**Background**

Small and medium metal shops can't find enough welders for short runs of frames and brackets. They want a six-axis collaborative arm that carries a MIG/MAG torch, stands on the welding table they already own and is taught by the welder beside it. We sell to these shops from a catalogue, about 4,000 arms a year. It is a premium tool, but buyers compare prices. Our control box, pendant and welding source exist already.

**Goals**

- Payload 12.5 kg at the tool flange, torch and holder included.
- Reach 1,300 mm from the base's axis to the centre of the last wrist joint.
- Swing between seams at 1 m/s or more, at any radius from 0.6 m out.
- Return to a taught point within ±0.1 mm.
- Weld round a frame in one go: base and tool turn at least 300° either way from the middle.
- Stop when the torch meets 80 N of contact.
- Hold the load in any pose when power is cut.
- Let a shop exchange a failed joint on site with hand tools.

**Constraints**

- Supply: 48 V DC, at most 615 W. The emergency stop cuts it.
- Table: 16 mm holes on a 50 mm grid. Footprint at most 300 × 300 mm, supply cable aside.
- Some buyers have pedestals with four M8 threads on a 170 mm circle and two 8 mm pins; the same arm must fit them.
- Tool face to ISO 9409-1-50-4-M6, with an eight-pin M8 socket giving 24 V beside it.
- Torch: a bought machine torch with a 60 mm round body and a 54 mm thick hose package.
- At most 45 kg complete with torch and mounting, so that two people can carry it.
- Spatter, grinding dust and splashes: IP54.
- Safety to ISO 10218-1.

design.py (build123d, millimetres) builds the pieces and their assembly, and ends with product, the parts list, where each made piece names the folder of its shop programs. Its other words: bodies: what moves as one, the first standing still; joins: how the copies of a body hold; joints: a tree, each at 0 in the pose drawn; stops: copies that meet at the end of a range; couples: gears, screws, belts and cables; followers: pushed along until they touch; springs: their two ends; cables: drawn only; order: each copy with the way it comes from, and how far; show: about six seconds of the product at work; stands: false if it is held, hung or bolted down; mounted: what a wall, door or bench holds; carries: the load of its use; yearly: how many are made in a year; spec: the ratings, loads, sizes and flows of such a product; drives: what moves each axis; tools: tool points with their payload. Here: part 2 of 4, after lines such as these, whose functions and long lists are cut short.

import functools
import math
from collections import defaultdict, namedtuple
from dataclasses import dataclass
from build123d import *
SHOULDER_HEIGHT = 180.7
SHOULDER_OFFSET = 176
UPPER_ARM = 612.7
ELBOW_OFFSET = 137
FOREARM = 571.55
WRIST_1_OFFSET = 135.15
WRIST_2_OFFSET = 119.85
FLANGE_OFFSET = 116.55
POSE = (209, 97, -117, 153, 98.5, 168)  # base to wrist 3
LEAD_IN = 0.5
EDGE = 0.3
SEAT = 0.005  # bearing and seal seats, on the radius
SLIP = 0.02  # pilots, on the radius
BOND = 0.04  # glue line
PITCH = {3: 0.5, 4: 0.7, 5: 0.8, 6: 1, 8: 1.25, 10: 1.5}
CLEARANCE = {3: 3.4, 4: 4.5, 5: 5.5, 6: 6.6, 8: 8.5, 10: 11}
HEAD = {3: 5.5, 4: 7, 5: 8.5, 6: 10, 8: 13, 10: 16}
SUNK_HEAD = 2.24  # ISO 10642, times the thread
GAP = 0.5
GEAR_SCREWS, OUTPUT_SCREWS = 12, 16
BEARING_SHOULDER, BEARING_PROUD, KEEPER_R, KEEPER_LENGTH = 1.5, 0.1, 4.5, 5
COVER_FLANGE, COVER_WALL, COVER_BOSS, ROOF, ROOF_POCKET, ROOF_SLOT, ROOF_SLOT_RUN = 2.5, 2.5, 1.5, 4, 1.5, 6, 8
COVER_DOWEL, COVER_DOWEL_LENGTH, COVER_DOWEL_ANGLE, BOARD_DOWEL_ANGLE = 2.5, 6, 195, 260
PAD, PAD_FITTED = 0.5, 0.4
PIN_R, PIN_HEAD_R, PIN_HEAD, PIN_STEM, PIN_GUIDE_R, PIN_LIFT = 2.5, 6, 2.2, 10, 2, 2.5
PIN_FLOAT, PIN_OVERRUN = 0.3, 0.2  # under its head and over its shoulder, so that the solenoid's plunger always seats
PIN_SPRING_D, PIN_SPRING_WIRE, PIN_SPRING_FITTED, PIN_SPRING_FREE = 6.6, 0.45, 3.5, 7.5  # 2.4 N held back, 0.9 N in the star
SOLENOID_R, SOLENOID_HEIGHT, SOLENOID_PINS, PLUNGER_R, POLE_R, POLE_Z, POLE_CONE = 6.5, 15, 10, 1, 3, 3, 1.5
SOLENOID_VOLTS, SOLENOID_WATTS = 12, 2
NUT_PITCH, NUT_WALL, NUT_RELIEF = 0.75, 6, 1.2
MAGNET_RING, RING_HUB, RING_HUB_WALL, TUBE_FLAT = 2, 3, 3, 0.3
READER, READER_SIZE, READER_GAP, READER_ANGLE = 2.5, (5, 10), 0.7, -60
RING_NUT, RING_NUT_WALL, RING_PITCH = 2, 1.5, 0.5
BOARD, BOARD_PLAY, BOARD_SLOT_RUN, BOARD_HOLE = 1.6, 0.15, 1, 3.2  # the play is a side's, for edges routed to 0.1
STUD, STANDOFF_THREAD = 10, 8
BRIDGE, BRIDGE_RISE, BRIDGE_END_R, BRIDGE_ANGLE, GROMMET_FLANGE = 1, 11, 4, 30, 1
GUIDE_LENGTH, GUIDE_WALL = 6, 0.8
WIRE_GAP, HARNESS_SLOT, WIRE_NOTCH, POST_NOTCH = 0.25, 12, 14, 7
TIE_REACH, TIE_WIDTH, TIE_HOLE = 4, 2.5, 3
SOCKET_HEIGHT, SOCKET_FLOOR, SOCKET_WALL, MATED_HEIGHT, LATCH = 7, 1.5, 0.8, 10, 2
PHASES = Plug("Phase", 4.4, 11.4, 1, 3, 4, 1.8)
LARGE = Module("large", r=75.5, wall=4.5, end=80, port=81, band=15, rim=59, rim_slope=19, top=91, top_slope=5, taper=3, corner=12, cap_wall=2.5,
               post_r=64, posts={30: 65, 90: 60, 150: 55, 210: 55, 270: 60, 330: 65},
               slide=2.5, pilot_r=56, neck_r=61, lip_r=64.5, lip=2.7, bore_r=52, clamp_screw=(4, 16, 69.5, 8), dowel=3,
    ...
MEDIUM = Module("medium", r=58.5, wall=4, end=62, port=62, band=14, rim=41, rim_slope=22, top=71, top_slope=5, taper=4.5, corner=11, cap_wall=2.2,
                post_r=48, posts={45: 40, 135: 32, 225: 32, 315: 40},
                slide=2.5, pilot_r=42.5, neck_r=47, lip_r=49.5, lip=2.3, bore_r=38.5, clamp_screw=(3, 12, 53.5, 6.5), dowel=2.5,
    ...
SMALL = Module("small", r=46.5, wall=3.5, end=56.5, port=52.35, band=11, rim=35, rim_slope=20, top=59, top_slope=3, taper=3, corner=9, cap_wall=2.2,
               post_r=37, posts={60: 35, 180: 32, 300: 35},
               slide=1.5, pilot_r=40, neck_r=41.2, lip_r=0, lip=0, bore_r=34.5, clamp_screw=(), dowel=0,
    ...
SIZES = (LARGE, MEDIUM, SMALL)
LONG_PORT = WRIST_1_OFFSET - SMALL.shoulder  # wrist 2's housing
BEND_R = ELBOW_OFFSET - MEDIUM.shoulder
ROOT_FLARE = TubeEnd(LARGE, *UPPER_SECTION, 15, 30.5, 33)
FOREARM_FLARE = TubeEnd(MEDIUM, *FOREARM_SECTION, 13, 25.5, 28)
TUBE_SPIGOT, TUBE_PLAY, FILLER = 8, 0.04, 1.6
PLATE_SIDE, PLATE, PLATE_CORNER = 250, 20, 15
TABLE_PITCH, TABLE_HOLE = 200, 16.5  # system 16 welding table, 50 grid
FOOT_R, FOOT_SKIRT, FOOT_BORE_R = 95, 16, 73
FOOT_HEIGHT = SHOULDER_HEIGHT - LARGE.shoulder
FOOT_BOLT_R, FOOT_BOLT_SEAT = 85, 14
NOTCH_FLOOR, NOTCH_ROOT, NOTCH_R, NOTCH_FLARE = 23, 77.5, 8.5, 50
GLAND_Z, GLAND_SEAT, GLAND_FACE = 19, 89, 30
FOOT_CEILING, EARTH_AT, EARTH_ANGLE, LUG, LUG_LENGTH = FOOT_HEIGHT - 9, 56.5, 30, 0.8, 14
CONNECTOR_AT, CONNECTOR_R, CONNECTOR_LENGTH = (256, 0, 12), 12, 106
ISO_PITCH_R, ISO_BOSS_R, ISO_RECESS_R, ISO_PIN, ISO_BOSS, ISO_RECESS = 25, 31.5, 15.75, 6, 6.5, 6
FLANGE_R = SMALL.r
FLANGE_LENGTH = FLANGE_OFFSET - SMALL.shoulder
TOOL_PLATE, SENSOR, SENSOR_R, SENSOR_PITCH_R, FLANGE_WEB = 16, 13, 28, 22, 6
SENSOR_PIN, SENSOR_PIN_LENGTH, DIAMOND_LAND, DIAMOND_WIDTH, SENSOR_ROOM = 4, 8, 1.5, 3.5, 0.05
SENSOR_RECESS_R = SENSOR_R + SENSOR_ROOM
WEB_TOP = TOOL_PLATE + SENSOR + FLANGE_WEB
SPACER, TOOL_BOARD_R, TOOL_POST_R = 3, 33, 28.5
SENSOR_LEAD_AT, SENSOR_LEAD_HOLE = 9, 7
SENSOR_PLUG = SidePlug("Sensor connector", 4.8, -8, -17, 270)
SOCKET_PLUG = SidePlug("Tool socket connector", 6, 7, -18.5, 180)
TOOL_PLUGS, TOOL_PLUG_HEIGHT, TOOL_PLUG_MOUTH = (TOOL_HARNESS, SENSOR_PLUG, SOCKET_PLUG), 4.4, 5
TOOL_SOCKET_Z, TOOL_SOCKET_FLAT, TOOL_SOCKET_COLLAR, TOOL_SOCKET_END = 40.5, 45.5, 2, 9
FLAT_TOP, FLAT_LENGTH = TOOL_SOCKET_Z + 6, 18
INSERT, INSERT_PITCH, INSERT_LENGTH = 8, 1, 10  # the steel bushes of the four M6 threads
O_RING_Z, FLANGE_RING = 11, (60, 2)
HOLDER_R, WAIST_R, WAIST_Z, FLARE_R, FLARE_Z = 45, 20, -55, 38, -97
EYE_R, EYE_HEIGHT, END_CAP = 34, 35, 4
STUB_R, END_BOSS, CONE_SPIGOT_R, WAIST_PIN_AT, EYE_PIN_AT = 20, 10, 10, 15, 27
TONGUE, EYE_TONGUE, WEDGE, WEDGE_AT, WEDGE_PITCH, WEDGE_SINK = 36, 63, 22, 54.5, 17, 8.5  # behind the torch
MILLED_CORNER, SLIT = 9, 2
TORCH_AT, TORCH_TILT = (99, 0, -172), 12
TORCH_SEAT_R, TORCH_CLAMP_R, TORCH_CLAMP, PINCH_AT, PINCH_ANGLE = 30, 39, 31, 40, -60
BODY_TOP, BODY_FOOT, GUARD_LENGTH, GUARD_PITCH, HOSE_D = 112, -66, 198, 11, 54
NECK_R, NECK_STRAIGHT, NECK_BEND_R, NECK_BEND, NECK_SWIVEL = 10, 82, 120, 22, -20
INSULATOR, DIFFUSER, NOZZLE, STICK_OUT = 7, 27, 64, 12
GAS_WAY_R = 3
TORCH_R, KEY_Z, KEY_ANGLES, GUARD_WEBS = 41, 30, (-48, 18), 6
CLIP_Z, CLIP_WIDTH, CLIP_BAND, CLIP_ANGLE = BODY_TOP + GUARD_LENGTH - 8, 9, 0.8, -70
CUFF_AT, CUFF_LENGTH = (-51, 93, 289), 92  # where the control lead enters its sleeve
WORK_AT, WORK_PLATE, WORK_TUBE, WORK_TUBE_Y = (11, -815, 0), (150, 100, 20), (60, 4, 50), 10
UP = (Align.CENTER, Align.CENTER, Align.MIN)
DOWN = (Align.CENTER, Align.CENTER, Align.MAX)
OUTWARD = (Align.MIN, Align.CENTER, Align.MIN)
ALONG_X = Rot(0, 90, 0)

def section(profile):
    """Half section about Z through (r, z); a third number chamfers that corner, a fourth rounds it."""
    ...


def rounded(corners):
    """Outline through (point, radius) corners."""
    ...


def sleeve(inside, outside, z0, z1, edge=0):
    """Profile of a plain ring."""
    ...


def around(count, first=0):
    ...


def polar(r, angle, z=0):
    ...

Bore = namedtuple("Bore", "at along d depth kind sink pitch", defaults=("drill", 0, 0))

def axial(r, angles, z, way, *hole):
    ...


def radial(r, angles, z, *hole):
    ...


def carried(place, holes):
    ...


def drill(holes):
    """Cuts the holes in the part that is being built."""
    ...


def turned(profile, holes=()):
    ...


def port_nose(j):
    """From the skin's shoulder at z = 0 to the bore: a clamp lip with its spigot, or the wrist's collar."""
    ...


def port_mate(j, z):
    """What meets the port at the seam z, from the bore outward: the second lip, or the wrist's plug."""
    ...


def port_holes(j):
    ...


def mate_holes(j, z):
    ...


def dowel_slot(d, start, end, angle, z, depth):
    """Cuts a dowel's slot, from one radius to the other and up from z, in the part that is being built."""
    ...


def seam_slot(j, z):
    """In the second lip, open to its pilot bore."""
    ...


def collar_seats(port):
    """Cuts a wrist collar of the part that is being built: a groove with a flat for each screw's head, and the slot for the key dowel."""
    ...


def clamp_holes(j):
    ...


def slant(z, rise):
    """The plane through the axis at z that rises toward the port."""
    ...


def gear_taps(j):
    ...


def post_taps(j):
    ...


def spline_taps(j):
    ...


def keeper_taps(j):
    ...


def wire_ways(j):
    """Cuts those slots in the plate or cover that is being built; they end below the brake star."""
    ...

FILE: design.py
def make_output_ring(j):
    """The nut (1 Nm) clamps it and the bearing's inner ring against the wire tube's shoulder; the flat in its bore clocks it."""
    bore, nose, hub = j.tube_seat_r + SLIP, j.tube_seat_r + 1, j.tube_seat_r + RING_HUB_WALL
    with BuildPart() as ring:
        revolve(section([(bore, -GAP, 0.25), (nose, -GAP), (nose, 0), (j.ring_r, 0), (j.ring_r, MAGNET_RING), (hub, MAGNET_RING), (hub, RING_HUB), (bore, RING_HUB)]), Axis.Z)
        with Locations((bore - TUBE_FLAT, 0)):
            Box(1, j.tube_seat_r, RING_HUB, align=OUTWARD)
    return ring.part


def make_ring_nut(j):
    with BuildPart() as nut:
        with BuildSketch():
            RegularPolygon(j.tube_seat_r + RING_NUT_WALL, 6, major_radius=False)
            Circle(j.tube_seat_r, mode=Mode.SUBTRACT)
        extrude(amount=RING_NUT)
    return nut.part


def make_reader():
    with BuildPart() as reader:
        Box(*READER_SIZE, READER, align=UP)
    return reader.part


PIN_SHOULDER = SMALL.ceiling_z - SMALL.pin_z - PIN_LIFT - PIN_OVERRUN
PIN_TOP = PIN_SHOULDER + ROOF


def brake_pin_profile():
    """Guided in the plate and in the cover, whose ceiling keeps it in the star when the board is off. The head's upper edge is left square."""
    stem, tip = PIN_R - SLIP, PIN_GUIDE_R - 0.05
    return [(0, -PIN_STEM), (stem, -PIN_STEM, EDGE), (stem, 0, 0, 0.5), (PIN_HEAD_R, 0), (PIN_HEAD_R, PIN_HEAD), (PIN_R, PIN_HEAD, 0, 1),
            (PIN_R, PIN_SHOULDER), (tip, PIN_SHOULDER), (tip, PIN_TOP, EDGE), (0, PIN_TOP)]


def make_brake_pin():
    return turned(brake_pin_profile())


def make_solenoid():
    """Its conical pole keeps up the pull over the whole stroke."""
    guide, room = PLUNGER_R, POLE_R + 0.05
    return turned([(guide, 0), (SOLENOID_R, 0), (SOLENOID_R, SOLENOID_HEIGHT, LEAD_IN), (guide, SOLENOID_HEIGHT), (guide, SOLENOID_HEIGHT - 1.5),
                   (room, SOLENOID_HEIGHT - 1.5), (room, POLE_Z + POLE_CONE), (room - POLE_CONE, POLE_Z), (guide, POLE_Z)])


def make_plunger():
    """As it stands with the coil live; its tail lets a finger release the brake, once the arm's weight is eased off the pin."""
    foot = SMALL.pin_z + PIN_TOP - SMALL.board_top
    rod, top = PLUNGER_R - SLIP, SOLENOID_HEIGHT - 1.5 - PIN_LIFT
    return turned([(0, foot), (rod, foot, 0.2), (rod, POLE_Z), (POLE_R - POLE_CONE, POLE_Z), (POLE_R, POLE_Z + POLE_CONE), (POLE_R, top), (rod, top),
                   (rod, SOLENOID_HEIGHT + GAP), (0, SOLENOID_HEIGHT + GAP)])


def make_pin_spring():
    return turned(sleeve(PIN_SPRING_D / 2 - PIN_SPRING_WIRE, PIN_SPRING_D / 2, 0, PIN_SPRING_FITTED))


# ================================================================ brake cover
# It guards the star, holds the wire tube's bearing and the drive board with its read heads on one axis, and leads the board's heat into the housing.
def cover_profile(j):
    seat_r, recess_r, recess_z, top = j.tube_bearing[1] + SEAT, j.ring_r + 1, j.shaft_top + GAP, j.ring_z - GAP
    return [(j.cover_bore_r, j.cover_z, EDGE), (j.board_r, j.cover_z, EDGE), (j.board_r, j.post_z, EDGE), (j.cover_r, j.post_z, 0, 0.8),
            (j.cover_r, j.roof_z, LEAD_IN), (j.boss_r, j.roof_z), (j.boss_r, top, EDGE), (seat_r, top, EDGE), (seat_r, recess_z),
            (recess_r, recess_z), (recess_r, j.ceiling_z), (j.cover_bore_r, j.ceiling_z, 0, 0.8)]


def board_taps(j):
    return axial(j.board_screw_at, j.board_screws, j.roof_z, -1, 3, ROOF, "tap through")


def bridge_taps(j):
    return axial(j.bridge_at, around(2, BRIDGE_ANGLE), j.roof_z, -1, 3, ROOF, "tap through")


def board_dowel_hole(j):
    return axial(j.board_screw_at, [BOARD_DOWEL_ANGLE], j.roof_z, -1, COVER_DOWEL, ROOF + 1, "ream")


def cover_dowel_hole(j):
    return axial(j.post_r, [COVER_DOWEL_ANGLE], j.cover_z, 1, COVER_DOWEL, COVER_FLANGE + 1, "ream")


def solder_pockets(j):
    """Room for the pins of the harness sockets and of the solenoid."""
    coil = carried(Pos(-j.pin_at, 0, 0), axial(SOLENOID_PINS / 2, (90, 270), j.roof_z, -1, 3, ROOF_POCKET, "flat"))
    return axial(j.socket_at, (0, -j.motor_angle), j.roof_z, -1, math.ceil(j.plug.width + 3), ROOF_POCKET, "flat") + coil


def roof_holes(j):
    guide = axial(j.pin_at, [180], j.roof_z, -1, 2 * PIN_GUIDE_R, ROOF + 1, "ream")
    return board_taps(j) + bridge_taps(j) + board_dowel_hole(j) + guide + solder_pockets(j)


def cover_flange_holes(j):
    return axial(j.post_r, j.posts, j.cover_z, 1, CLEARANCE[3], COVER_FLANGE) + cover_dowel_hole(j)


def tie_holes(j):
    return radial(j.cover_r, (0, j.motor_angle), j.tie_z, TIE_HOLE, COVER_WALL + GAP)


def roof_slots(j):
    """Radius, angle and depth of the window for the motor's read head and of the pocket for the phase socket's pins."""
    return [(j.reader_at, READER_ANGLE, ROOF + GAP), (j.socket_at, j.motor_angle, ROOF_POCKET)]


def make_brake_cover(j):
    with BuildPart() as cover:
        revolve(section(cover_profile(j)), Axis.Z)
        wire_ways(j)
        for r, angle, depth in roof_slots(j):
            with BuildSketch(Plane.XY.offset(j.roof_z)):
                with Locations(polar(r, angle)):
                    SlotCenterToCenter(ROOF_SLOT_RUN, ROOF_SLOT, rotation=angle + 90)
            extrude(amount=-depth, mode=Mode.SUBTRACT)
        drill(roof_holes(j) + cover_flange_holes(j) + tie_holes(j))
    return cover.part


def pad_holes(j):
    """Centre and diameter of each round hole."""
    holes = board_taps(j) + bridge_taps(j) + board_dowel_hole(j) + solder_pockets(j)[:2]
    return [(Vector(), 2 * j.boss_r + GAP)] + [(Vector(h.at.X, h.at.Y), max(h.d, CLEARANCE[3])) for h in holes]


def pad_slots(j):
    """Centre, direction, run and width of each slot."""
    return [(polar(r, a), a + 90, ROOF_SLOT_RUN, ROOF_SLOT) for r, a, _ in roof_slots(j)] + [(polar(j.pin_at, 180), 90, SOLENOID_PINS, 2 * PIN_R)]


def make_thermal_pad(j):
    """Heat-conducting, insulating silicone on glass cloth, between board and cover."""
    with BuildPart() as pad:
        with BuildSketch():
            Circle(j.cover_r)
            for centre, d in pad_holes(j):
                with Locations(centre):
                    Circle(d / 2, mode=Mode.SUBTRACT)
            for centre, angle, run, width in pad_slots(j):
                with Locations(centre):
                    SlotCenterToCenter(run, width, rotation=angle, mode=Mode.SUBTRACT)
            Rectangle(j.reader_at, ROOF_SLOT_RUN + ROOF_SLOT, rotation=READER_ANGLE, align=(Align.MIN, Align.CENTER), mode=Mode.SUBTRACT)
        extrude(amount=PAD)
    return pad.part


# ================================================================ boards, connectors and what holds the wires
def sockets_of(j):
    """Kind and angle of a drive board's sockets: harness toward the port, harness toward the output, motor."""
    return [(j.plug, 0), (j.plug, -j.motor_angle), (PHASES, j.motor_angle)]


def make_drive_board(j):
    """The cap's standoffs pass through its notches and don't touch it."""
    with BuildPart() as board:
        with BuildSketch():
            Circle(j.board_r)
            Circle(j.boss_r + BOARD_PLAY, mode=Mode.SUBTRACT)
            with Locations([Rot(0, 0, a) * Pos(j.wire_at + 8, 0) for a in (0, j.motor_angle)]):
                RectangleRounded(20, WIRE_NOTCH, 2, mode=Mode.SUBTRACT)
            with Locations([Rot(0, 0, a) * Pos(j.post_r + 5, 0) for a in j.posts]):
                SlotCenterToCenter(10, POST_NOTCH, mode=Mode.SUBTRACT)
            with Locations([(h.at.X, h.at.Y) for h in board_taps(j) + bridge_taps(j)] + [(-j.pin_at, 0)]):
                Circle(CLEARANCE[3] / 2, mode=Mode.SUBTRACT)
            with Locations(polar(j.board_screw_at, BOARD_DOWEL_ANGLE)):
                SlotCenterToCenter(BOARD_SLOT_RUN, COVER_DOWEL + 2 * BOARD_PLAY, rotation=BOARD_DOWEL_ANGLE, mode=Mode.SUBTRACT)
            for plug, angle in sockets_of(j):
                with Locations(Rot(0, 0, angle) * Pos(j.socket_at, 0)), GridLocations(plug.pitch, plug.pitch, plug.columns, plug.rows):
                    Circle(plug.pin / 2, mode=Mode.SUBTRACT)
        extrude(amount=BOARD)
    return board.part


def keyed(plug, wall, z):
    """A connector's outline: the two cut corners let it in one way only."""
    with BuildSketch(Plane.XY.offset(z)) as sketch:
        Rectangle(plug.depth + 2 * wall, plug.width + 2 * wall)
        chamfer(sketch.vertices().group_by(Axis.X)[-1], 1 + wall / 2)
    return sketch.sketch


def make_socket(plug):
    with BuildPart() as socket:
        extrude(keyed(plug, SOCKET_WALL, 0), SOCKET_HEIGHT)
        extrude(keyed(plug, 0, SOCKET_FLOOR), SOCKET_HEIGHT, mode=Mode.SUBTRACT)
        with Locations((-plug.depth, 0, SOCKET_HEIGHT - LATCH)):
            Box(plug.depth, LATCH + 0.2, LATCH, align=OUTWARD, mode=Mode.SUBTRACT)
    return socket.part


def make_plug(plug):
    """With the lever of its latch, whose barb is undrawn"""
    with BuildPart() as housing:
        extrude(keyed(plug, 0, SOCKET_FLOOR), MATED_HEIGHT - SOCKET_FLOOR)
        with Locations((-plug.depth / 2 - SOCKET_WALL, 0, SOCKET_HEIGHT - LATCH)):
            Box(2 * SOCKET_WALL, LATCH, MATED_HEIGHT - SOCKET_HEIGHT + LATCH, align=OUTWARD)
    return housing.part


def bridge_outline(j):
    """Corners of the strip that stands over the wire tube's mouth, with their radii."""
    waist, end = j.tube_bore_r + 3.5, j.bridge_at + BRIDGE_END_R
    half = [(Vector(end, -BRIDGE_END_R), 3), (Vector(end, BRIDGE_END_R), 3), (Vector(0, waist), 10)]
    return half + [(-p, radius) for p, radius in half]


def make_cable_bridge(j):
    with BuildPart() as bridge:
        extrude(rounded(bridge_outline(j)), BRIDGE)
        drill(axial(0, [0], 0, 1, 2 * j.tube_bore_r, BRIDGE) + axial(j.bridge_at, around(2), 0, 1, CLEARANCE[3], BRIDGE))
    return bridge.part


def wire_slot(d, z, wall=0):
    """Round three wires that lie side by side along Y."""
    with BuildSketch(Plane.XY.offset(z)) as sketch:
        SlotCenterToCenter(2 * (d + WIRE_GAP), d + 2 * wall, rotation=90)
    return sketch.sketch


def make_grommet(j):
    """Holds the harness still in the bridge, clear of the turning tube; its split is undrawn"""
    r, low, high = j.tube_bore_r, -GROMMET_FLANGE, BRIDGE + GROMMET_FLANGE
    with BuildPart() as grommet:
        revolve(section([(0, low), (r + 0.8, low, LEAD_IN), (r + 0.8, 0), (r, 0), (r, BRIDGE), (r + 1.5, BRIDGE), (r + 1.5, high), (0, high)]), Axis.Z)
        extrude(wire_slot(j.tube_wire, low), high - low, mode=Mode.SUBTRACT)
    return grommet.part


def make_harness_guide(j):
    """Keeps the harness off the edge of the wire tube's lower mouth, and lets it slide and turn; its split is undrawn"""
    bore, seat, flange = j.tube_bore_r - GUIDE_WALL, j.tube_bore_r + BOND, j.tube_r + GAP
    return turned([(bore, -GUIDE_WALL, 0, 1), (flange, -GUIDE_WALL), (flange, 0), (seat, 0), (seat, GUIDE_LENGTH, EDGE), (bore, GUIDE_LENGTH, 0, 0.4)])


def make_wire_tie(d):
    """Drawn tight round three wires along Z; its ribbed stem points along -X."""
    with BuildPart() as tie:
        extrude(wire_slot(d, -TIE_WIDTH / 2, 0.8), TIE_WIDTH)
        with Locations((-TIE_REACH / 2, 0)):
            Box(TIE_REACH, TIE_HOLE + 2, TIE_HOLE + 1)
        with Locations(Pos(-TIE_REACH, 0) * ALONG_X):
            Cylinder(TIE_HOLE / 2 + BOND, COVER_WALL + 1, align=DOWN)
        extrude(wire_slot(d, -TIE_REACH), 2 * TIE_REACH, mode=Mode.SUBTRACT)
    return tie.part


def make_side_connector(plug):
    """Latching side-entry header with its plug; the wires leave toward -X."""
    with BuildPart() as connector:
        Box(6, plug.width + 2, TOOL_PLUG_HEIGHT, align=UP)
        with Locations((-TOOL_PLUG_MOUTH, 0, 0.6)):
            Box(TOOL_PLUG_MOUTH, plug.width, TOOL_PLUG_HEIGHT - 1.2, align=OUTWARD)
    return connector.part


def make_tool_board():
    with BuildPart() as board:
        with BuildSketch():
            Circle(TOOL_BOARD_R)
            with Locations([polar(TOOL_POST_R, a) for a in around(3, 45)]):
                Circle(CLEARANCE[3] / 2, mode=Mode.SUBTRACT)
            with Locations(polar(SENSOR_LEAD_AT, 90)):
                Circle(SENSOR_LEAD_HOLE / 2, mode=Mode.SUBTRACT)
        extrude(amount=BOARD)
    return board.part


# ================================================================ foot and arm
def plate_holes():
    return [*axial(TABLE_PITCH / math.sqrt(2), around(4, 45), PLATE, -1, TABLE_HOLE, PLATE),
            *axial(FOOT_BOLT_R, around(4, 45), PLATE, -1, 8, PLATE, "tap through"),
            *axial(FOOT_BOLT_R, (90, 270), PLATE, -1, 8, 10, "ream")]


def make_adapter_plate():
    with BuildPart() as plate:
        with BuildSketch():
            RectangleRounded(PLATE_SIDE, PLATE_SIDE, PLATE_CORNER)
        extrude(amount=PLATE)
        drill(plate_holes())
    return plate.part


def foot_profile():
    j = LARGE
    nose = [(p[0], p[1] + FOOT_HEIGHT, *p[2:]) for p in port_nose(j)]
    return [(FOOT_BORE_R, 0, LEAD_IN), (FOOT_R, 0, 1), (FOOT_R, FOOT_SKIRT, 0, 10), (j.r, FOOT_HEIGHT - 4, 0, 10), (j.r, FOOT_HEIGHT), *nose,
            (j.bore_r, FOOT_CEILING), (j.neck_r, FOOT_CEILING), (FOOT_BORE_R - 4, FOOT_CEILING - 3)]  # inside


def gland_tap():
    return radial(GLAND_SEAT, [0], GLAND_Z, 20, 22, "tap through", 0, 1.5)


def earth_tap():
    return axial(EARTH_AT, [EARTH_ANGLE], FOOT_CEILING, 1, 4, 7, "tap")


def make_earth_lug():
    """Ring terminal under z = 0; its barrel points along -X."""
    with BuildPart() as lug:
        with BuildSketch():
            Circle(4)
            Rectangle(LUG_LENGTH / 2 + 1, 3, align=(Align.MAX, Align.CENTER))
            Circle(2.15, mode=Mode.SUBTRACT)
        extrude(amount=-LUG)
        with Locations(Pos(-LUG_LENGTH, 0, -LUG / 2) * ALONG_X):
            Cylinder(2.2, LUG_LENGTH / 2, align=UP)
    return lug.part


def foot_holes():
    return [*axial(FOOT_BOLT_R, around(4, 45), NOTCH_FLOOR, -1, CLEARANCE[8], NOTCH_FLOOR),
            *axial(FOOT_BOLT_R, around(4, 45), NOTCH_FLOOR, -1, 14, NOTCH_FLOOR - FOOT_BOLT_SEAT, "flat"),
            *axial(FOOT_BOLT_R, (90, 270), 0, 1, 8.1, 8), *carried(Pos(0, 0, FOOT_HEIGHT), port_holes(LARGE)),
            *radial(FOOT_R + 1, [0], GLAND_Z, GLAND_FACE, FOOT_R + 1 - GLAND_SEAT, "flat"), *gland_tap()]


def notch_outline():
    """A round-bottomed vee that clears one bolt."""
    flare = math.radians(NOTCH_FLARE)
    tip = NOTCH_ROOT + NOTCH_R - NOTCH_R / math.sin(flare)
    with BuildSketch(Plane.XY.offset(NOTCH_FLOOR)) as sketch:
        Polygon((tip, 0), (tip + 50, -50 * math.tan(flare)), (tip + 50, 50 * math.tan(flare)), align=None)
        fillet(sketch.vertices().sort_by(Axis.X)[0], NOTCH_R)
    return sketch.sketch


def make_foot():
    notch = notch_outline()
    with BuildPart() as foot:
        revolve(section(foot_profile()), Axis.Z)
        for angle in around(4, 45):
            extrude(notch.rotate(Axis.Z, angle), FOOT_HEIGHT, mode=Mode.SUBTRACT)
        drill(foot_holes() + earth_tap())
    return foot.part


def tube_end_profile(e):
    """The seam is z = 0; the weld begins at z = length. The seam's side is machined on the welded link."""
    j, mate = e.size, port_mate(e.size, 0)
    skin, spigot_r, bore_r = j.band - j.nose, e.seat_r - TUBE_PLAY, e.tube_r - e.wall - 3.5
    face = [(j.neck_r, skin - j.slide), (j.band_r, skin - j.slide)] if j.lip else [(j.band_r, 0)]
    return [*mate, *face, (j.band_r, skin), (j.r, skin),
            (j.r, e.rim, 0, 3), (e.tube_r, e.flare, 0, 3), (e.tube_r, e.length), (spigot_r, e.length),
            (spigot_r, e.length + TUBE_SPIGOT, LEAD_IN), (bore_r, e.length + TUBE_SPIGOT, EDGE), (bore_r, e.length), (mate[0][0], e.rim - 3)]


def make_tube_end(e):
    with BuildPart() as end:
        revolve(section(tube_end_profile(e)), Axis.Z)
        drill(mate_holes(e.size, 0))
        if e.size.lip:
            dowel_slot(*seam_slot(e.size, 0))
    return end.part


def tube_profile(e, length):
    """Both ends are faced, and bored H8 for the spigots."""
    end = [(e.tube_r, 0), (e.seat_r, 0, EDGE), (e.seat_r, TUBE_SPIGOT), (e.tube_r - e.wall, TUBE_SPIGOT + 1)]
    return end + [(r, length - z, *edge) for r, z, *edge in end[::-1]]


def make_tube(e, length):
    return turned(tube_profile(e, length))


def make_filler_ring(e):
    """Drawn as it lies in the finished weld, which is dressed flush."""
    return turned(sleeve(e.seat_r, e.tube_r, 0, FILLER))


BEND_ENDS = (Pos(0, 0, BEND_R) * Rot(0, 0, 180), Pos(BEND_R, 0, 0) * ALONG_X)


def quarter_turn(r):
    with BuildPart() as bend:
        with BuildSketch(Plane.XY.offset(BEND_R)):
            Circle(r)
        revolve(axis=Axis((BEND_R, 0, BEND_R), (0, -1, 0)), revolution_arc=90)
    return bend.part


def bend_skin(nose):
    knee, stub = quarter_turn(MEDIUM.r), turned([(0, 0), *nose, (0, nose[-1][1])])
    with BuildPart() as skin:
        add(knee)
        add([end * stub for end in BEND_ENDS])
    return skin.part


def bend_room():
    knee = quarter_turn(MEDIUM.r - MEDIUM.wall)
    with BuildPart() as room:
        add(knee)
        with Locations((BEND_R - 4, 0, BEND_R - 4)):
            Box(200, 200, 200, align=(Align.MAX, Align.CENTER, Align.MAX), mode=Mode.INTERSECT)
        with Locations(BEND_ENDS):
            Cylinder(MEDIUM.bore_r, 30)
    return room.part


def make_elbow_bend():
    skin, room = bend_skin(port_nose(MEDIUM)), bend_room()
    with BuildPart() as bend:
        add(skin)
        add(room, mode=Mode.SUBTRACT)
        drill([h for end in BEND_ENDS for h in carried(end, port_holes(MEDIUM))])
    return bend.part


# ================================================================ tool flange
def flange_body_profile():
    collar = [(p[0], p[1] + FLANGE_LENGTH, *p[2:]) for p in port_nose(SMALL)]
    bore_r, web = ISO_BOSS_R + GAP, TOOL_PLATE + SENSOR
    return [(bore_r, ISO_BOSS, 0.8), (FLANGE_R, ISO_BOSS, 0, 3), (FLANGE_R, FLANGE_LENGTH), *collar, (SMALL.pilot_r, WEB_TOP),
            (0, WEB_TOP), (0, web), (SENSOR_RECESS_R, web), (SENSOR_RECESS_R, web - 2, EDGE), (bore_r, web - 2)]


def sensor_screw_holes():
    return axial(SENSOR_PITCH_R, around(4, 67.5), WEB_TOP, -1, CLEARANCE[4], FLANGE_WEB, "drill", 4 * SUNK_HEAD)


def sensor_dowel_holes(way):
    """Up into the body's web (1), or down into the tool flange (-1)."""
    return axial(SENSOR_PITCH_R, around(2, 45 - 45 * way), TOOL_PLATE + SENSOR * (way > 0), way, SENSOR_PIN, SENSOR_PIN_LENGTH / 2, "ream")


def tool_board_taps():
    return axial(TOOL_POST_R, around(3, 45), WEB_TOP, -1, 3, FLANGE_WEB + 2, "tap through")


def tool_socket_tap():
    return radial(TOOL_SOCKET_FLAT, [0], TOOL_SOCKET_Z, 8, 7, "tap through", 0, 0.5)


def sensor_lead_hole():
    return axial(SENSOR_LEAD_AT, [90], WEB_TOP, -1, SENSOR_LEAD_HOLE, FLANGE_WEB)


def make_flange_body():
    with BuildPart() as body:
        revolve(section(flange_body_profile()), Axis.Z)
        with Locations((TOOL_SOCKET_FLAT, 0, FLAT_TOP - FLAT_LENGTH)):
            Box(5, 30, FLAT_LENGTH, align=OUTWARD, mode=Mode.SUBTRACT)
        drill(sensor_screw_holes() + tool_board_taps() + tool_socket_tap() + sensor_lead_hole() + sensor_dowel_holes(1))
        drill(carried(Pos(0, 0, FLANGE_LENGTH), port_holes(SMALL)))
        collar_seats(Pos(0, 0, FLANGE_LENGTH))
    return body.part


def tool_plate_profile():
    r, groove_r = ISO_BOSS_R - SLIP, ISO_BOSS_R + GAP - 1.6
    return [(0, ISO_RECESS), (ISO_RECESS_R, ISO_RECESS), (ISO_RECESS_R, 0, LEAD_IN), (r, 0, LEAD_IN), (r, O_RING_Z - 1.4), (groove_r, O_RING_Z - 1.4),
            (groove_r, O_RING_Z + 1.4), (r, O_RING_Z + 1.4), (r, TOOL_PLATE + 2, LEAD_IN),
            (SENSOR_RECESS_R, TOOL_PLATE + 2, EDGE), (SENSOR_RECESS_R, TOOL_PLATE), (0, TOOL_PLATE)]


def insert_taps():
    return axial(ISO_PITCH_R, around(4, 45), 0, 1, INSERT, TOOL_PLATE - 4.5, "tap", 0, INSERT_PITCH)


def make_thread_insert():
    return turned(sleeve(3, INSERT / 2, -INSERT_LENGTH, 0))


def tool_plate_holes():
    return [*insert_taps(), *axial(ISO_PITCH_R, [0], 0, 1, ISO_PIN, 7, "ream"),
            *axial(SENSOR_PITCH_R, around(4, 22.5), TOOL_PLATE, -1, 4, 8.5, "tap"), *sensor_dowel_holes(-1)]


def make_tool_plate():
    return turned(tool_plate_profile(), tool_plate_holes())


def sensor_taps():
    return axial(SENSOR_PITCH_R, around(4, 67.5), TOOL_PLATE + SENSOR, -1, 4, 8, "tap")


def sensor_counterbores():
    return axial(SENSOR_PITCH_R, around(4, 22.5), TOOL_PLATE + SENSOR, -1, 8, SENSOR - 5, "flat")


def make_force_sensor():
    through = [h._replace(d=CLEARANCE[4], depth=SENSOR) for h in sensor_counterbores()]
    pinned = [Bore(h.at, -h.along, h.d + 2 * SLIP, h.depth + GAP) for way in (1, -1) for h in sensor_dowel_holes(way)]
    return turned(sleeve(0, SENSOR_R - SLIP, TOOL_PLATE, TOOL_PLATE + SENSOR, LEAD_IN), sensor_taps() + sensor_counterbores() + through + pinned)


def make_tool_socket():
    """M8, eight pins, IEC 61076-2-104."""
    collar, end = TOOL_SOCKET_COLLAR, TOOL_SOCKET_END
    with BuildPart() as socket:
        revolve(section([(0, -6), (4, -6), (4, 0), (5.5, 0), (5.5, collar, EDGE), (4, collar), (4, end, EDGE), (3, end), (3, 4), (0, 4)]), Axis.Z)
        with Locations([polar(1.9, a, 4) for a in around(7)] + [(0, 0, 4)]):
            Cylinder(0.3, 4, align=UP)
    return socket.part


def make_socket_cap():
    collar, end = TOOL_SOCKET_COLLAR, TOOL_SOCKET_END
    return turned([(4, collar + GAP), (5.5, collar + GAP, EDGE), (5.5, end + 1.5, 0, 1.2), (0, end + 1.5), (0, end), (4, end)])

# ================================================================ torch holder, in the tool flange's frame
def upper_cone_profile():
    return [(0, 0), (ISO_BOSS_R, 0), (ISO_BOSS_R, ISO_BOSS - 1, LEAD_IN), (HOLDER_R, ISO_BOSS - 1, 1), (HOLDER_R, -11, 0, 8),
            (WAIST_R, WAIST_Z + 8, 0, 15), (WAIST_R, WAIST_Z), (CONE_SPIGOT_R, WAIST_Z, LEAD_IN), (CONE_SPIGOT_R, WAIST_Z + 5), (0, WAIST_Z + 5)]


def upper_cone_holes():
    return [*axial(ISO_PITCH_R, around(4, 45), 0, -1, CLEARANCE[6], 13), *axial(ISO_PITCH_R, [0], 0, -1, ISO_PIN + 0.1, 6),
            *axial(ISO_PITCH_R, around(4, 45), WAIST_Z, 1, 11, -WAIST_Z - 11, "flat"), *axial(0, [0], WAIST_Z + 5, 1, 10, 17, "tap"),
            *axial(WAIST_PIN_AT, [180], WAIST_Z, 1, 4, 6, "ream")]


def make_upper_cone():
    return turned(upper_cone_profile(), upper_cone_holes())


def lower_cone_profile():
    bore, foot = CLEARANCE[10] / 2, FLARE_Z - EYE_HEIGHT + END_BOSS + GAP
    return [(bore, WAIST_Z + 4), (CONE_SPIGOT_R - SLIP, WAIST_Z + 4, LEAD_IN), (CONE_SPIGOT_R - SLIP, WAIST_Z), (WAIST_R, WAIST_Z),
            (WAIST_R, WAIST_Z - 12, 0, 20), (FLARE_R, FLARE_Z + 3), (FLARE_R, FLARE_Z, LEAD_IN), (STUB_R - SLIP, FLARE_Z), (STUB_R - SLIP, foot, 1), (bore, foot)]


def lower_cone_holes():
    return axial(WAIST_PIN_AT, [180], WAIST_Z, -1, 4.1, 5) + axial(EYE_PIN_AT, [180], FLARE_Z, 1, 4, 6, "ream")


def make_lower_cone():
    return turned(lower_cone_profile(), lower_cone_holes())


def end_cap_profile():
    bore, boss, top = CLEARANCE[10] / 2, STUB_R - 0.2, END_CAP + END_BOSS
    return [(bore, 0, LEAD_IN), (FLARE_R, 0, LEAD_IN), (FLARE_R, END_CAP, LEAD_IN), (boss, END_CAP), (boss, top, LEAD_IN), (bore, top, LEAD_IN)]


def make_end_cap():
    return turned(end_cap_profile())


EYE_PLACE = Pos(0, 0, FLARE_Z - EYE_HEIGHT / 2)
TORCH_PLACE = Pos(TORCH_AT) * Rot(0, TORCH_TILT, 0)
ON_CLAMP = Pos(-WEDGE_AT, 0, TORCH_CLAMP / 2)
WEDGE_PLACE = TORCH_PLACE * ON_CLAMP
WEDGE_HEIGHT = (FLARE_Z - EYE_HEIGHT - WEDGE_PLACE.position.Z) / math.cos(math.radians(TORCH_TILT))


def wedge_holes(z, *hole):
    """Two screws rise through the clamp and the wedge, whose underside is z = 0, into the eye."""
    return axial(WEDGE_PITCH / 2, (90, 270), z, 1, *hole)


def make_holder_wedge():
    with BuildPart() as wedge:
        Box(WEDGE, TONGUE, 2 * WEDGE_HEIGHT, align=UP)
        split(bisect_by=slant(WEDGE_HEIGHT, math.tan(math.radians(TORCH_TILT))), keep=Keep.BOTTOM)
        drill(wedge_holes(0, CLEARANCE[8], WEDGE_HEIGHT + 2))
    return wedge.part


def eye_outline():
    with BuildSketch() as sketch:
        Circle(EYE_R)
        Rectangle(EYE_TONGUE, TONGUE, align=(Align.MIN, Align.CENTER))
        fillet(sketch.vertices().filter_by_position(Axis.X, STUB_R, EYE_R), MILLED_CORNER)
        Circle(STUB_R, mode=Mode.SUBTRACT)
    return sketch.sketch


def eye_holes():
    return carried(EYE_PLACE.inverse() * WEDGE_PLACE, wedge_holes(WEDGE_HEIGHT - 1, 8, 17, "tap")) + axial(EYE_PIN_AT, [180], EYE_HEIGHT / 2, -1, 4.1, 5)


def make_holder_eye():
    with BuildPart() as eye:
        extrude(eye_outline(), EYE_HEIGHT / 2, both=True)
        chamfer(eye.edges().filter_by(GeomType.CIRCLE).filter_by(lambda e: abs(e.radius - STUB_R) < 0.01).sort_by(Axis.Z)[-1], LEAD_IN)
        drill(eye_holes())
    return eye.part


def torch_clamp_outline():
    with BuildSketch() as sketch:
        with Locations(Rot(0, 0, 180)):
            Circle(TORCH_CLAMP_R)
        Rectangle(WEDGE_AT + WEDGE / 2, TONGUE, align=(Align.MAX, Align.CENTER))
        Rectangle(PINCH_AT + 6, 20, rotation=PINCH_ANGLE, align=(Align.MIN, Align.CENTER))
        fillet([v for v in sketch.vertices() if abs(Vector(v).length - TORCH_CLAMP_R) < 0.01 and abs(v.Y) > 1], MILLED_CORNER)
        Circle(TORCH_SEAT_R, mode=Mode.SUBTRACT)
    return sketch.sketch


def pinch_holes():
    """For each of the two screws across the slit: counterbore, clearance, thread."""
    way = Vector(0, 1, 0)
    rows = [(-24, 9, 16, "flat"), (-8, CLEARANCE[5], 8, "drill"), (0, 5, 14, "tap through")]
    return carried(Rot(0, 0, PINCH_ANGLE), [Bore(Vector(PINCH_AT, y, z), way, *hole) for y, *hole in rows for z in (-8, 8)])


def tongue_holes():
    return carried(ON_CLAMP, wedge_holes(-TORCH_CLAMP, HEAD[8] + 1, WEDGE_SINK, "flat") + wedge_holes(-TORCH_CLAMP, CLEARANCE[8], TORCH_CLAMP))


def make_torch_clamp():
    with BuildPart() as clamp:
        extrude(torch_clamp_outline(), TORCH_CLAMP / 2, both=True)
        chamfer(clamp.edges().filter_by(GeomType.CIRCLE).filter_by(lambda e: abs(e.radius - TORCH_SEAT_R) < 0.01).sort_by(Axis.Z)[-1], LEAD_IN)
        drill(tongue_holes() + pinch_holes())
        with Locations(Rot(0, 0, PINCH_ANGLE) * Pos(TORCH_CLAMP_R, 0, 0)):
            Box(30, SLIT, TORCH_CLAMP, mode=Mode.SUBTRACT)
    return clamp.part


# ================================================================ torch (bought); z = 0 is the middle of its clamp
def make_torch_body():
    half = TORCH_CLAMP / 2
    with BuildPart() as body:
        revolve(section([(GAS_WAY_R, BODY_FOOT), (19, BODY_FOOT, 2), (21, -45), (29.5, -45, 2), (29.5, -half - 1), (TORCH_SEAT_R, -half), (TORCH_SEAT_R, half),
                         (TORCH_R, half, 2), (TORCH_R, 60, 0, 30), (30, BODY_TOP, 1), (GAS_WAY_R, BODY_TOP)]), Axis.Z)
        with Locations([polar(32, a, -45) for a in around(12)]):  # grip of the neck nut
            Cylinder(4, 24, align=UP, mode=Mode.SUBTRACT)
        for angle in KEY_ANGLES:  # wire feed and gas test keys, each in its frame
            face = Plane(polar(TORCH_R + 1, angle, KEY_Z), x_dir=(0, 0, 1), z_dir=polar(1, angle))
            with BuildSketch(face):
                RectangleRounded(15, 21, 3)
            extrude(amount=-7)
            with BuildSketch(face):
                RectangleRounded(12, 18, 1.5)
                Circle(3.5, mode=Mode.SUBTRACT)
            extrude(amount=-1.5, mode=Mode.SUBTRACT)
    return body.part


def make_hose_guard():
    """A fluted collar, rings that lengthwise webs tie together, and at the top the band and screw that hold the hose."""
    r, ribbed, top = HOSE_D / 2, BODY_TOP + 30, BODY_TOP + GUARD_LENGTH
    grooves = [corner for z in range(ribbed, top - 18, GUARD_PITCH) for corner in ((r, z), (r - 4, z + 1), (r - 4, z + 4), (r, z + 5))]
    with BuildPart() as guard:
        revolve(section([(GAS_WAY_R, BODY_TOP), (r, BODY_TOP), *grooves, (r, top), (GAS_WAY_R, top)]), Axis.Z)
        with Locations([Rot(0, 0, a) * Pos(r - 6, 0, ribbed) for a in around(GUARD_WEBS, 30)]):
            Box(5.5, 4, top - ribbed, align=OUTWARD)
        with Locations([polar(r + 1, a, BODY_TOP + 3) for a in around(2 * GUARD_WEBS, 15)]):
            Cylinder(2.5, 24, align=UP, mode=Mode.SUBTRACT)
        revolve(section(sleeve(r - 1, r + CLIP_BAND, CLIP_Z - CLIP_WIDTH / 2, CLIP_Z + CLIP_WIDTH / 2)), Axis.Z)
        with Locations(Rot(0, 0, CLIP_ANGLE) * Pos(r + 1.5, 0, CLIP_Z) * Rot(90, 0, 0)):
            Cylinder(3.5, 12)
            Cylinder(2.5, 10, align=UP)
    return guard.part


def make_neck_sleeve():
    return turned([(NECK_R, BODY_FOOT), (16, BODY_FOOT), (15, BODY_FOOT - 18), (11, BODY_FOOT - 27), (NECK_R, BODY_FOOT - 27)])


NECK_END = Pos(-NECK_BEND_R, 0, BODY_FOOT - NECK_STRAIGHT) * Rot(0, NECK_BEND, 0) * Pos(NECK_BEND_R, 0, 0)


def make_torch_neck():
    with BuildPart() as neck:
        with BuildSketch(Plane.XY.offset(BODY_FOOT - NECK_STRAIGHT)) as pipe:
            Circle(NECK_R)
            Circle(GAS_WAY_R, mode=Mode.SUBTRACT)
        extrude(amount=NECK_STRAIGHT)
        revolve(pipe.sketch, Axis((-NECK_BEND_R, 0, BODY_FOOT - NECK_STRAIGHT), (0, 1, 0)), NECK_BEND)
    return neck.part


def make_insulator():
    return turned(sleeve(GAS_WAY_R, 17, -INSULATOR, 0, 1.5))


def make_diffuser():
    """Gas diffuser, with the contact tip that ends inside the nozzle."""
    seat, tip = -INSULATOR - DIFFUSER, -INSULATOR - DIFFUSER - NOZZLE + 2
    with BuildPart() as diffuser:
        revolve(section([(GAS_WAY_R, -INSULATOR), (14.5, -INSULATOR), (14.5, seat), (13, seat), (13, seat - 12), (6, seat - 16), (6, tip + 28),
                         (4, tip + 28), (4, tip, 2), (0.6, tip), (0.6, tip + 28), (GAS_WAY_R, tip + 32)]), Axis.Z)
        drill(radial(6, around(4), tip + 38, 3, 5))
        with Locations([Rot(0, 0, a) * Pos(13.5, 0, seat + 6) for a in around(2, -45)]):  # spanner flats
            Box(2, 14, 10, align=OUTWARD, mode=Mode.SUBTRACT)
    return diffuser.part


def make_nozzle():
    top = -INSULATOR - DIFFUSER
    return turned([(13, top), (15.5, top, 1), (15.5, top - 38, 0, 40), (10.5, top - NOZZLE), (8.5, top - NOZZLE), (13, top - 38)])


# ================================================================ standard parts and the work
def socket_screw(profile, top, key, depth):
    with BuildPart() as screw:
        revolve(section(profile), Axis.Z)
        with BuildSketch(Plane.XY.offset(top)):
            RegularPolygon(key / 2, 6, major_radius=False)
        extrude(amount=-depth, mode=Mode.SUBTRACT)
    return screw.part


def make_screw(d, length):
    """ISO 4762."""
    return socket_screw([(0, -length), (d / 2, -length, 0.1 * d), (d / 2, 0), (HEAD[d] / 2, 0), (HEAD[d] / 2, d, 0.1 * d), (0, d)], d, 0.8 * d, 0.55 * d)


def make_sunk_screw(d, length):
    """ISO 10642."""
    head = SUNK_HEAD * d / 2
    return socket_screw([(0, -length), (d / 2, -length, 0.1 * d), (d / 2, d / 2 - head), (head, 0), (0, 0)], 0, 0.65 * d, 0.44 * d)


def make_cap_screw():
    """ISO 7380 M3x8; the sealing ring that it carries under its head is undrawn"""
    return socket_screw([(0, -8), (1.5, -8, EDGE), (1.5, 0), (2.85, 0), (2.85, 0.3), (2.1, 1.2), (1.3, 1.65), (0, 1.65)], 1.65, 2, 1)


def make_bearing_screw():
    """M3, with a wide flange under its button head."""
    return socket_screw([(0, -KEEPER_LENGTH), (1.5, -KEEPER_LENGTH, EDGE), (1.5, 0), (KEEPER_R, 0), (KEEPER_R, 0.8), (2.85, 0.8), (1.5, 2.2), (0, 2.2)], 2.2, 2, 1.3)


def make_dowel(d, length):
    """ISO 2338 m6."""
    return turned(sleeve(0, d / 2 + 0.006, 0, length, 0.1 * d))


def make_diamond_pin():
    """A round m6 shank, a grinding relief, and a g6 head that bears only on two lands, which face along Y."""
    r, half, land, ridge = SENSOR_PIN / 2, SENSOR_PIN_LENGTH / 2, DIAMOND_LAND / 2, DIAMOND_WIDTH / 2
    shank, head, neck = r + 0.006, r - 0.006, r - 0.1
    edge = math.sqrt(head ** 2 - land ** 2)
    with BuildPart() as pin:
        revolve(section([(0, 0), (shank, 0, EDGE), (shank, half - EDGE), (neck, half - EDGE), (neck, half), (head, half),
                         (head, SENSOR_PIN_LENGTH, LEAD_IN), (0, SENSOR_PIN_LENGTH)]), Axis.Z)
        with BuildSketch(Plane.XY.offset(half)):
            with PolarLocations(0, 2):
                Polygon((land, -edge), (land, -2 * r), (2 * r, 0), (land, 2 * r), (land, edge), (ridge, 0), align=None)
        extrude(amount=half, mode=Mode.SUBTRACT)
    return pin.part


def make_standoff(length):
    with BuildPart() as standoff:
        with BuildSketch():
            RegularPolygon(2.5, 6, major_radius=False, rotation=30)
        extrude(amount=length)
        Cylinder(1.5, STUD, align=DOWN)
        with Locations((0, 0, length)):
            Hole(1.5, STANDOFF_THREAD)
    return standoff.part


def make_spacer(length):
    return turned(sleeve(BOARD_HOLE / 2, 3, 0, length))


def make_gland():
    with BuildPart() as gland:
        revolve(section([(6, -8), (10, -8), (10, 0), (9.5, 0), (9.5, 5.5), (13, 5.5), (13, 24), (9.5, 30), (6, 30)]), Axis.Z)
        with BuildSketch():
            RegularPolygon(12, 6, major_radius=False)
            Circle(6, mode=Mode.SUBTRACT)
        extrude(amount=3.5)
    return gland.part


def make_base_connector():
    r, end = CONNECTOR_R, CONNECTOR_LENGTH
    return turned([(0, 0), (8, 0), (r - 1, 10), (r - 1, 36), (r, 36), (r, 52), (r - 2, 52), (r - 2, 56), (r, 56), (r, 72), (r - 1, 72), (r - 1, end - 10), (8, end), (0, end)])


def make_workpiece():
    side, wall, height = WORK_TUBE
    with BuildPart() as work:
        Box(*WORK_PLATE, align=UP)
        with BuildSketch(Plane.XY.offset(WORK_PLATE[2])):
            with Locations((0, WORK_TUBE_Y)):
                RectangleRounded(side, side, 2 * wall)
                RectangleRounded(side - 2 * wall, side - 2 * wall, wall, mode=Mode.SUBTRACT)
        extrude(amount=height)
    return work.part


# ================================================================ frames of the six modules
FOOT = Pos(0, 0, PLATE)
J1 = FOOT * Pos(0, 0, SHOULDER_HEIGHT) * Rot(0, 0, POSE[0])
J2 = J1 * Pos(SHOULDER_OFFSET, 0, 0) * ALONG_X * Rot(0, 0, 90 + POSE[1])
J3 = J2 * Pos(UPPER_ARM, 0, 0) * Rot(0, 0, 180)
BEND = J3 * Pos(0, 0, -ELBOW_OFFSET) * Rot(0, 0, 180 + POSE[2])
J4 = BEND * Pos(FOREARM, 0, 0) * Rot(0, 180, 0)
J5 = J4 * Rot(0, 0, POSE[3]) * Pos(0, 0, -WRIST_1_OFFSET) * Rot(0, -90, 0)
J6 = J5 * Rot(0, 0, POSE[4]) * Pos(0, 0, -WRIST_2_OFFSET) * Rot(0, -90, 0)
FLANGE = J6 * Rot(0, 0, POSE[5]) * Pos(0, 0, -FLANGE_OFFSET)
TORCH = FLANGE * TORCH_PLACE
NECK = TORCH * Rot(0, 0, NECK_SWIVEL)
CUFF = TORCH * Pos(CUFF_AT)
WIRE_TIP = NECK * NECK_END * Pos(0, 0, -INSULATOR - DIFFUSER - NOZZLE - STICK_OUT)


def port_of(frame, length):
    return frame * Pos(length, 0, 0) * ALONG_X


# case: the link that carries the housing; driven: the link on its output, whose port is mate; wire: of the harness that leaves by its own port
Joint = namedtuple("Joint", "name size frame housing case driven mate wire")
JOINTS = [Joint("base", LARGE, J1, "Housing large", "shoulder link", "foot", FOOT * Pos(0, 0, FOOT_HEIGHT), LARGE.wire),
          Joint("shoulder", LARGE, J2, "Housing large", "upper arm", "shoulder link", port_of(J1, LARGE.port), MEDIUM.wire),
          Joint("elbow", MEDIUM, J3, "Housing medium", "upper arm", "forearm", BEND * BEND_ENDS[0], MEDIUM.wire),
          Joint("wrist 1", SMALL, J4, "Housing small", "forearm", "wrist link 1", port_of(J5, LONG_PORT), SMALL.wire),
          Joint("wrist 2", SMALL, J5, "Housing small long", "wrist link 1", "wrist link 2", port_of(J6, SMALL.port), SMALL.wire),
          Joint("wrist 3", SMALL, J6, "Housing small", "wrist link 2", "tool", FLANGE * Pos(0, 0, FLANGE_LENGTH), SMALL.wire)]
LINKS = ["foot", "shoulder link", "upper arm", "forearm", "wrist link 1", "wrist link 2", "tool"]

# ================================================================ parts list
GREY, BLUE, BRIGHT, BLACK = "#85837f paint", "#93b7dc plastic", "aluminium", "black paint"
WROUGHT, STRONG, CAST = "aluminium 6061-T6", "aluminium 7075-T6", "aluminium A356"  # the foundry ages its castings to T6, a step not listed
pieces = {}


def threads(holes):
    return [{"male": False, "d": h.d, "pitch": h.pitch or PITCH[h.d], "from": list(h.at), "to": list(h.at + h.along * h.depth)}
            for h in holes if h.kind.startswith("tap")]


def made(name, material, finish, holes=(), **more):
    pieces[name] = {"folder": name.lower().replace(" ", "_"), "material": material, "finish": finish, **more}
    if threads(holes):
        pieces[name]["threads"] = threads(holes)


def bought(name, what, material, finish, grams, **more):
    pieces[name] = {"bought": what, "material": material, "finish": finish, "grams": grams, **more}


def male(d, pitch, length):
    return {"male": True, "d": d, "pitch": pitch, "from": [0, 0, 0], "to": [0, 0, -length]}


def fine_thread(r, pitch, outside, start, end):
    return [{"male": outside, "d": 2 * r, "pitch": pitch, "from": [0, 0, start], "to": [0, 0, end]}]


def shaft_name(j):
    """Large and medium modules share most of what sits on their 25 mm shafts."""
    return "wrist" if j is SMALL else "arm"


GEAR_PARTS = ("Circular spline", "Main inner ring", "Main outer ring", "Flexspline", "Wave generator")
GEAR_GRAMS = {LARGE: (440, 600, 950, 190, 520), MEDIUM: (190, 300, 470, 120, 210), SMALL: (115, 170, 220, 65, 130)}
MOTORS = {LARGE: ("6 Nm 1000 W", 1080, 350), MEDIUM: ("2.5 Nm 650 W", 560, 160), SMALL: ("0.8 Nm 250 W", 220, 75)}
for j in SIZES:
    size = j.name
    made(f"Cap {size}", "PC-ABS", BLUE)
    made(f"Cap gasket {size}", "foam", "black rubber")
    made(f"Seam band {size}", "rubber NBR", "black rubber")
    made(f"Slide ring {size}", "PTFE", "white plastic")
    made(f"Output flange {size}", STRONG, BRIGHT, mate_holes(j, j.seam_z))
    made(f"Wire tube {size}", "stainless steel 303", "stainless steel", threads=fine_thread(j.tube_seat_r, RING_PITCH, True, j.tube_top, j.tube_thread_z))
    made(f"Motor shaft {size}", "alloy steel 42CrMo4", "steel", threads=fine_thread(j.nut_r, NUT_PITCH, True, j.motor_ring_z, j.nut_z + 1.5 * NUT_PITCH))
    made(f"Clutch nut {size}", "stainless steel 303", "stainless steel", threads=fine_thread(j.nut_r, NUT_PITCH, False, j.motor_ring_z - EDGE, j.nut_z + NUT_RELIEF))
    bought(f"Clutch spring {size}", "disc spring washer {} x {} x {}, free height {}, fitted {}".format(*j.disc), "spring steel", "steel", 3 if j is SMALL else 10)
    made(f"Bearing plate {size}", WROUGHT, BRIGHT, keeper_taps(j))
    made(f"Brake cover {size}", WROUGHT, BRIGHT, roof_holes(j))
    made(f"Thermal pad {size}", "silicone", "grey rubber")
    made(f"Drive board {size}", "FR4", "green")
    special = f", flange made to order: {2 * j.gear_r} across, {GEAR_SCREWS} holes on {2 * j.gear_pitch_r:g}" if j is SMALL else ""
    for part, grams in zip(GEAR_PARTS, GEAR_GRAMS[j]):
        bought(f"{part} {size}", f"strain wave reducer SHG-{j.gear_size}-100, hat type, with lip-sealed crossed roller bearing{special}", "steel", "steel", grams)
    pieces[f"Land O-ring {size}"] = {"bought": f"ORING {j.land_ring}x{j.cord}"}
    pieces[f"Spline O-ring {size}"] = {"bought": f"ORING {j.spline_ring}x{j.cord}"}
    pieces[f"Circular spline {size}"]["threads"] = threads(spline_taps(j))
    motor = f"frameless servo motor {2 * j.stator_r:g} x {j.stack}, 48 V {MOTORS[j][0]}, {j.kt} Nm/A, {j.amps} A peak"
    bought(f"Stator {size}", motor, "steel", "copper", MOTORS[j][1])
    bought(f"Rotor {size}", motor, "steel", "blackened steel", MOTORS[j][2])
    pieces[f"Bearing inner ring {size}"] = {"bought": f"BEARING {j.bearing[0]}"}
    pieces[f"Bearing outer ring {size}"] = {"bought": f"BEARING {j.bearing[0]}"}
    bought(f"Preload spring {size}", f"wave spring washer for a {2 * j.bearing[1]:g} bore, free height 1.5", "spring steel", "steel", round(j.bearing[1] / 30, 1))
    bought(f"Lead grommet {size}", f"split cable grommet for a {2 * j.tube_bore_r:g} hole and three {j.tube_wire} wires", "rubber", "black rubber", 0.4)
    if j.lip:
        made(f"Clamp half {size}", STRONG, BRIGHT, clamp_holes(j))
for name, j, length in (("large", LARGE, LARGE.port), ("medium", MEDIUM, MEDIUM.port), ("small", SMALL, SMALL.port), ("small long", SMALL, LONG_PORT)):
    made(f"Housing {name}", CAST, GREY, gear_taps(j) + post_taps(j))
for j in (MEDIUM, SMALL):
    on, d = shaft_name(j), 2 * j.shaft_r
    made(f"Thrust ring {on}", "phosphor bronze", "bronze")
    made(f"Brake star {on}", "spring steel", "blackened steel")
    made(f"Clutch washer {on}", "phosphor bronze", "bronze")
    made(f"Cable bridge {on}", "galvanised steel DX51D", "zinc steel")
    number, outside, width, _ = j.tube_bearing
    for ring in ("inner", "outer"):
        bought(f"Tube bearing {ring} ring {on}", f"thin ball bearing {number}-ZZ, {2 * j.tube_seat_r:g} x {2 * outside:g} x {width}", "steel", "steel", 1 if j is SMALL else 1.8)
    bought(f"Circlip {on}", f"circlip DIN 471 {d - 1:g}x{j.circlip[1]}", "spring steel", "blackened steel", 0.7 if j is SMALL else 1.8)
    bought(f"Motor seal {on}", f"rotary shaft seal G {d:g}x{2 * j.seal_r:g}x{j.seal}", "rubber NBR", "black rubber", 2)
    bought(f"Output seal {on}", f"rotary shaft seal G {d - 1:g}x{2 * j.output_seal_r:g}x{j.seal}", "rubber NBR", "black rubber", 2)
    bought(f"Key {on}", f"parallel key DIN 6885 A {j.key[0]}x{j.key[0]}x{j.key[1]}", "steel", "steel", round(j.key[0] ** 2 * j.key[1] * 0.0075, 2))
    bought(f"Motor encoder ring {on}", f"magnetic code ring {2 * j.ring_r:g} x {2 * j.motor_ring_bore_r}", "steel", "blackened steel", 7 if j is SMALL else 11)
    bought(f"Output encoder ring {on}", f"absolute magnetic code ring {2 * j.ring_r:g} with hub and D bore", "aluminium", "blackened steel", 12)
    bought(f"Encoder nut {on}", f"thin panel nut M{2 * j.tube_seat_r:g} x {RING_PITCH}, {RING_NUT} thick", "brass", "nickel", 1.2 if j is SMALL else 1.8,
           threads=fine_thread(j.tube_seat_r, RING_PITCH, False, RING_NUT, 0))
    bought(f"Clutch shim {on}", f"shim washers DIN 988 {d:g} x {2 * j.shim_r:g}, pack of 0.7 to 1.4 in steps of 0.05", "steel", "steel", 1.4 if j is SMALL else 2.9)
    bought(f"Harness guide {on}", f"split cable guide bush for a {2 * j.tube_bore_r:g} bore, {2 * (j.tube_bore_r - GUIDE_WALL):g} inside", "PA6", "black plastic", 0.2)
made("Brake pin", "tool steel O1", "steel")
made("Brake spring", "spring steel", "steel")
for part, grams in (("Brake solenoid", 11), ("Solenoid plunger", 2)):
    bought(part, f"tubular push solenoid 13 x 15, 90 degree conical pole, {SOLENOID_VOLTS} V {SOLENOID_WATTS} W, solder pins; "
                 f"at 80 C it holds 5 N, and gives 2.5 N at {PIN_LIFT} of stroke on a 50 ms pulse of 48 V", "steel", "zinc steel", grams)
bought("Encoder reader", "magnetic encoder read head, SPI, 3.3 V, solder pads", "PBT", "black plastic", 1)
for part in ("socket", "plug"):
    bought(f"Harness {part}", "latching keyed board connector, 2 power + 2 signal poles, 60 V 15 A, 30 A peak", "PA6", "yellow plastic", 1.5)
    bought(f"Wrist harness {part}", "latching keyed board connector, 2 power + 2 signal poles, 60 V 8 A, 15 A peak", "PA6", "yellow plastic", 0.6)
    bought(f"Phase {part}", "latching keyed board connector, 3 poles, 60 V 30 A, 45 A peak", "PA6", "white plastic", 1.5)
for d in {d for j in SIZES for d in (j.wire, j.lead)}:
    bought(f"Wire tie {d} mm", f"push-mount cable tie {TIE_WIDTH} wide for a {TIE_HOLE} hole, round three {d} wires", "PA6", "black plastic", 0.2)
for length in sorted({n for j in SIZES for n in j.posts.values()}):
    bought(f"Standoff {length} mm", f"hexagon spacer M3 x {length}, male and female", "brass", "brass", round(length * 0.17, 1),
           threads=[male(3, 0.5, STUD), *threads(axial(0, [0], length, -1, 3, STANDOFF_THREAD, "tap"))])
bought("Bridge spacer", f"spacer 6 x 3.2 x {BRIDGE_RISE}", "brass", "brass", 1.9)
bought("Bearing screw", f"flanged button head screw M3x{KEEPER_LENGTH}, flange {2 * KEEPER_R:g}", "steel", "blackened steel", 0.8, threads=[male(3, 0.5, KEEPER_LENGTH)])
made("Adapter plate", WROUGHT, BLACK, plate_holes())
made("Foot", WROUGHT, BRIGHT, gland_tap() + earth_tap())
for name in ("Root flare", "Upper tube", "Elbow collar", "Forearm flare", "Forearm tube"):
    made(name, WROUGHT, BRIGHT)
made("Wrist collar", WROUGHT, BRIGHT, mate_holes(SMALL, 0))
for name, e in (("Upper", ROOT_FLARE), ("Forearm", FOREARM_FLARE)):
    bought(f"{name} tube filler", f"consumable weld insert ring, AlMg5 (ER5356), {2 * e.tube_r} x {2 * e.seat_r} x {FILLER}", "aluminium", BRIGHT, 7 if e is ROOT_FLARE else 2)
made("Elbow bend", CAST, GREY)
made("Flange body", WROUGHT, BRIGHT, tool_board_taps() + tool_socket_tap())
made("Tool flange", WROUGHT, BRIGHT, tool_plate_holes())
made("Tool board", "FR4", "green")
made("Holder upper cone", WROUGHT, BLACK, upper_cone_holes())
made("Holder lower cone", WROUGHT, BLACK)
made("Holder end cap", WROUGHT, BLACK)
made("Holder eye", WROUGHT, BRIGHT, eye_holes())
made("Holder wedge", WROUGHT, BRIGHT)
made("Torch clamp", WROUGHT, BRIGHT, pinch_holes())
bought("Workpiece", "square tube tacked to a plate", "steel", "#6b5a4a steel", 2680, prop=True)
bought("Force sensor", "six-axis force and torque sensor 56 x 13, reads 100 N 10 Nm beyond a tared payload of 12.5 kg, bears 2500 N 150 Nm, 3.3 V", "aluminium", "stainless steel", 110, threads=threads(sensor_taps()))
bought("Diamond pin", f"diamond locating pin {SENSOR_PIN} x {SENSOR_PIN_LENGTH}, hardened, shank m6, head g6 with lands {DIAMOND_LAND} wide", "steel", "steel", 0.7)
CAP_THREAD = {"d": 8, "pitch": 1, "from": [0, 0, TOOL_SOCKET_COLLAR + GAP], "to": [0, 0, TOOL_SOCKET_END]}
bought("Tool socket", "M8 panel connector, 8 pins, 30 V 1.5 A", "brass", "nickel", 5, threads=[male(8, 0.5, 6), {"male": True, **CAP_THREAD}])
bought("Tool socket cap", "screw cap M8 x 1", "brass", "nickel", 3.5, threads=[{"male": False, **CAP_THREAD}])
bought("Thread insert", f"threaded insert M6 in M{INSERT} x {INSERT_PITCH}, {INSERT_LENGTH} long", "steel", "blackened steel", 1.7,
       threads=[male(INSERT, INSERT_PITCH, INSERT_LENGTH), *threads(axial(0, [0], 0, -1, 6, INSERT_LENGTH, "tap through"))])
bought("Tool board connector", "keyed side-entry board connector with plug, 60 V 3 A", "PA6", "white plastic", 0.5)
for plug, rows in ((SENSOR_PLUG, 3), (SOCKET_PLUG, 4)):
    bought(plug.name, f"keyed side-entry board connector, 2 x {rows} poles at 1.27, with plug {plug.width} x 3.2, 50 V 1.5 A", "PA6", "white plastic", 0.3)
bought("Board spacer", "spacer 6 x 3.2 x 3", "brass", "brass", 0.5)
bought("Cable gland", "cable gland M20 x 1.5", "PA6", "black plastic", 12, threads=[male(20, 1.5, 8)])
bought("Earth lug", "serrated ring terminal M4 for 2.5 mm2", "copper", "zinc steel", 1)
bought("Base connector", "DC power plug M23 for the 48 V supply and bus from the control box, 30 A", "brass", "nickel", 180)
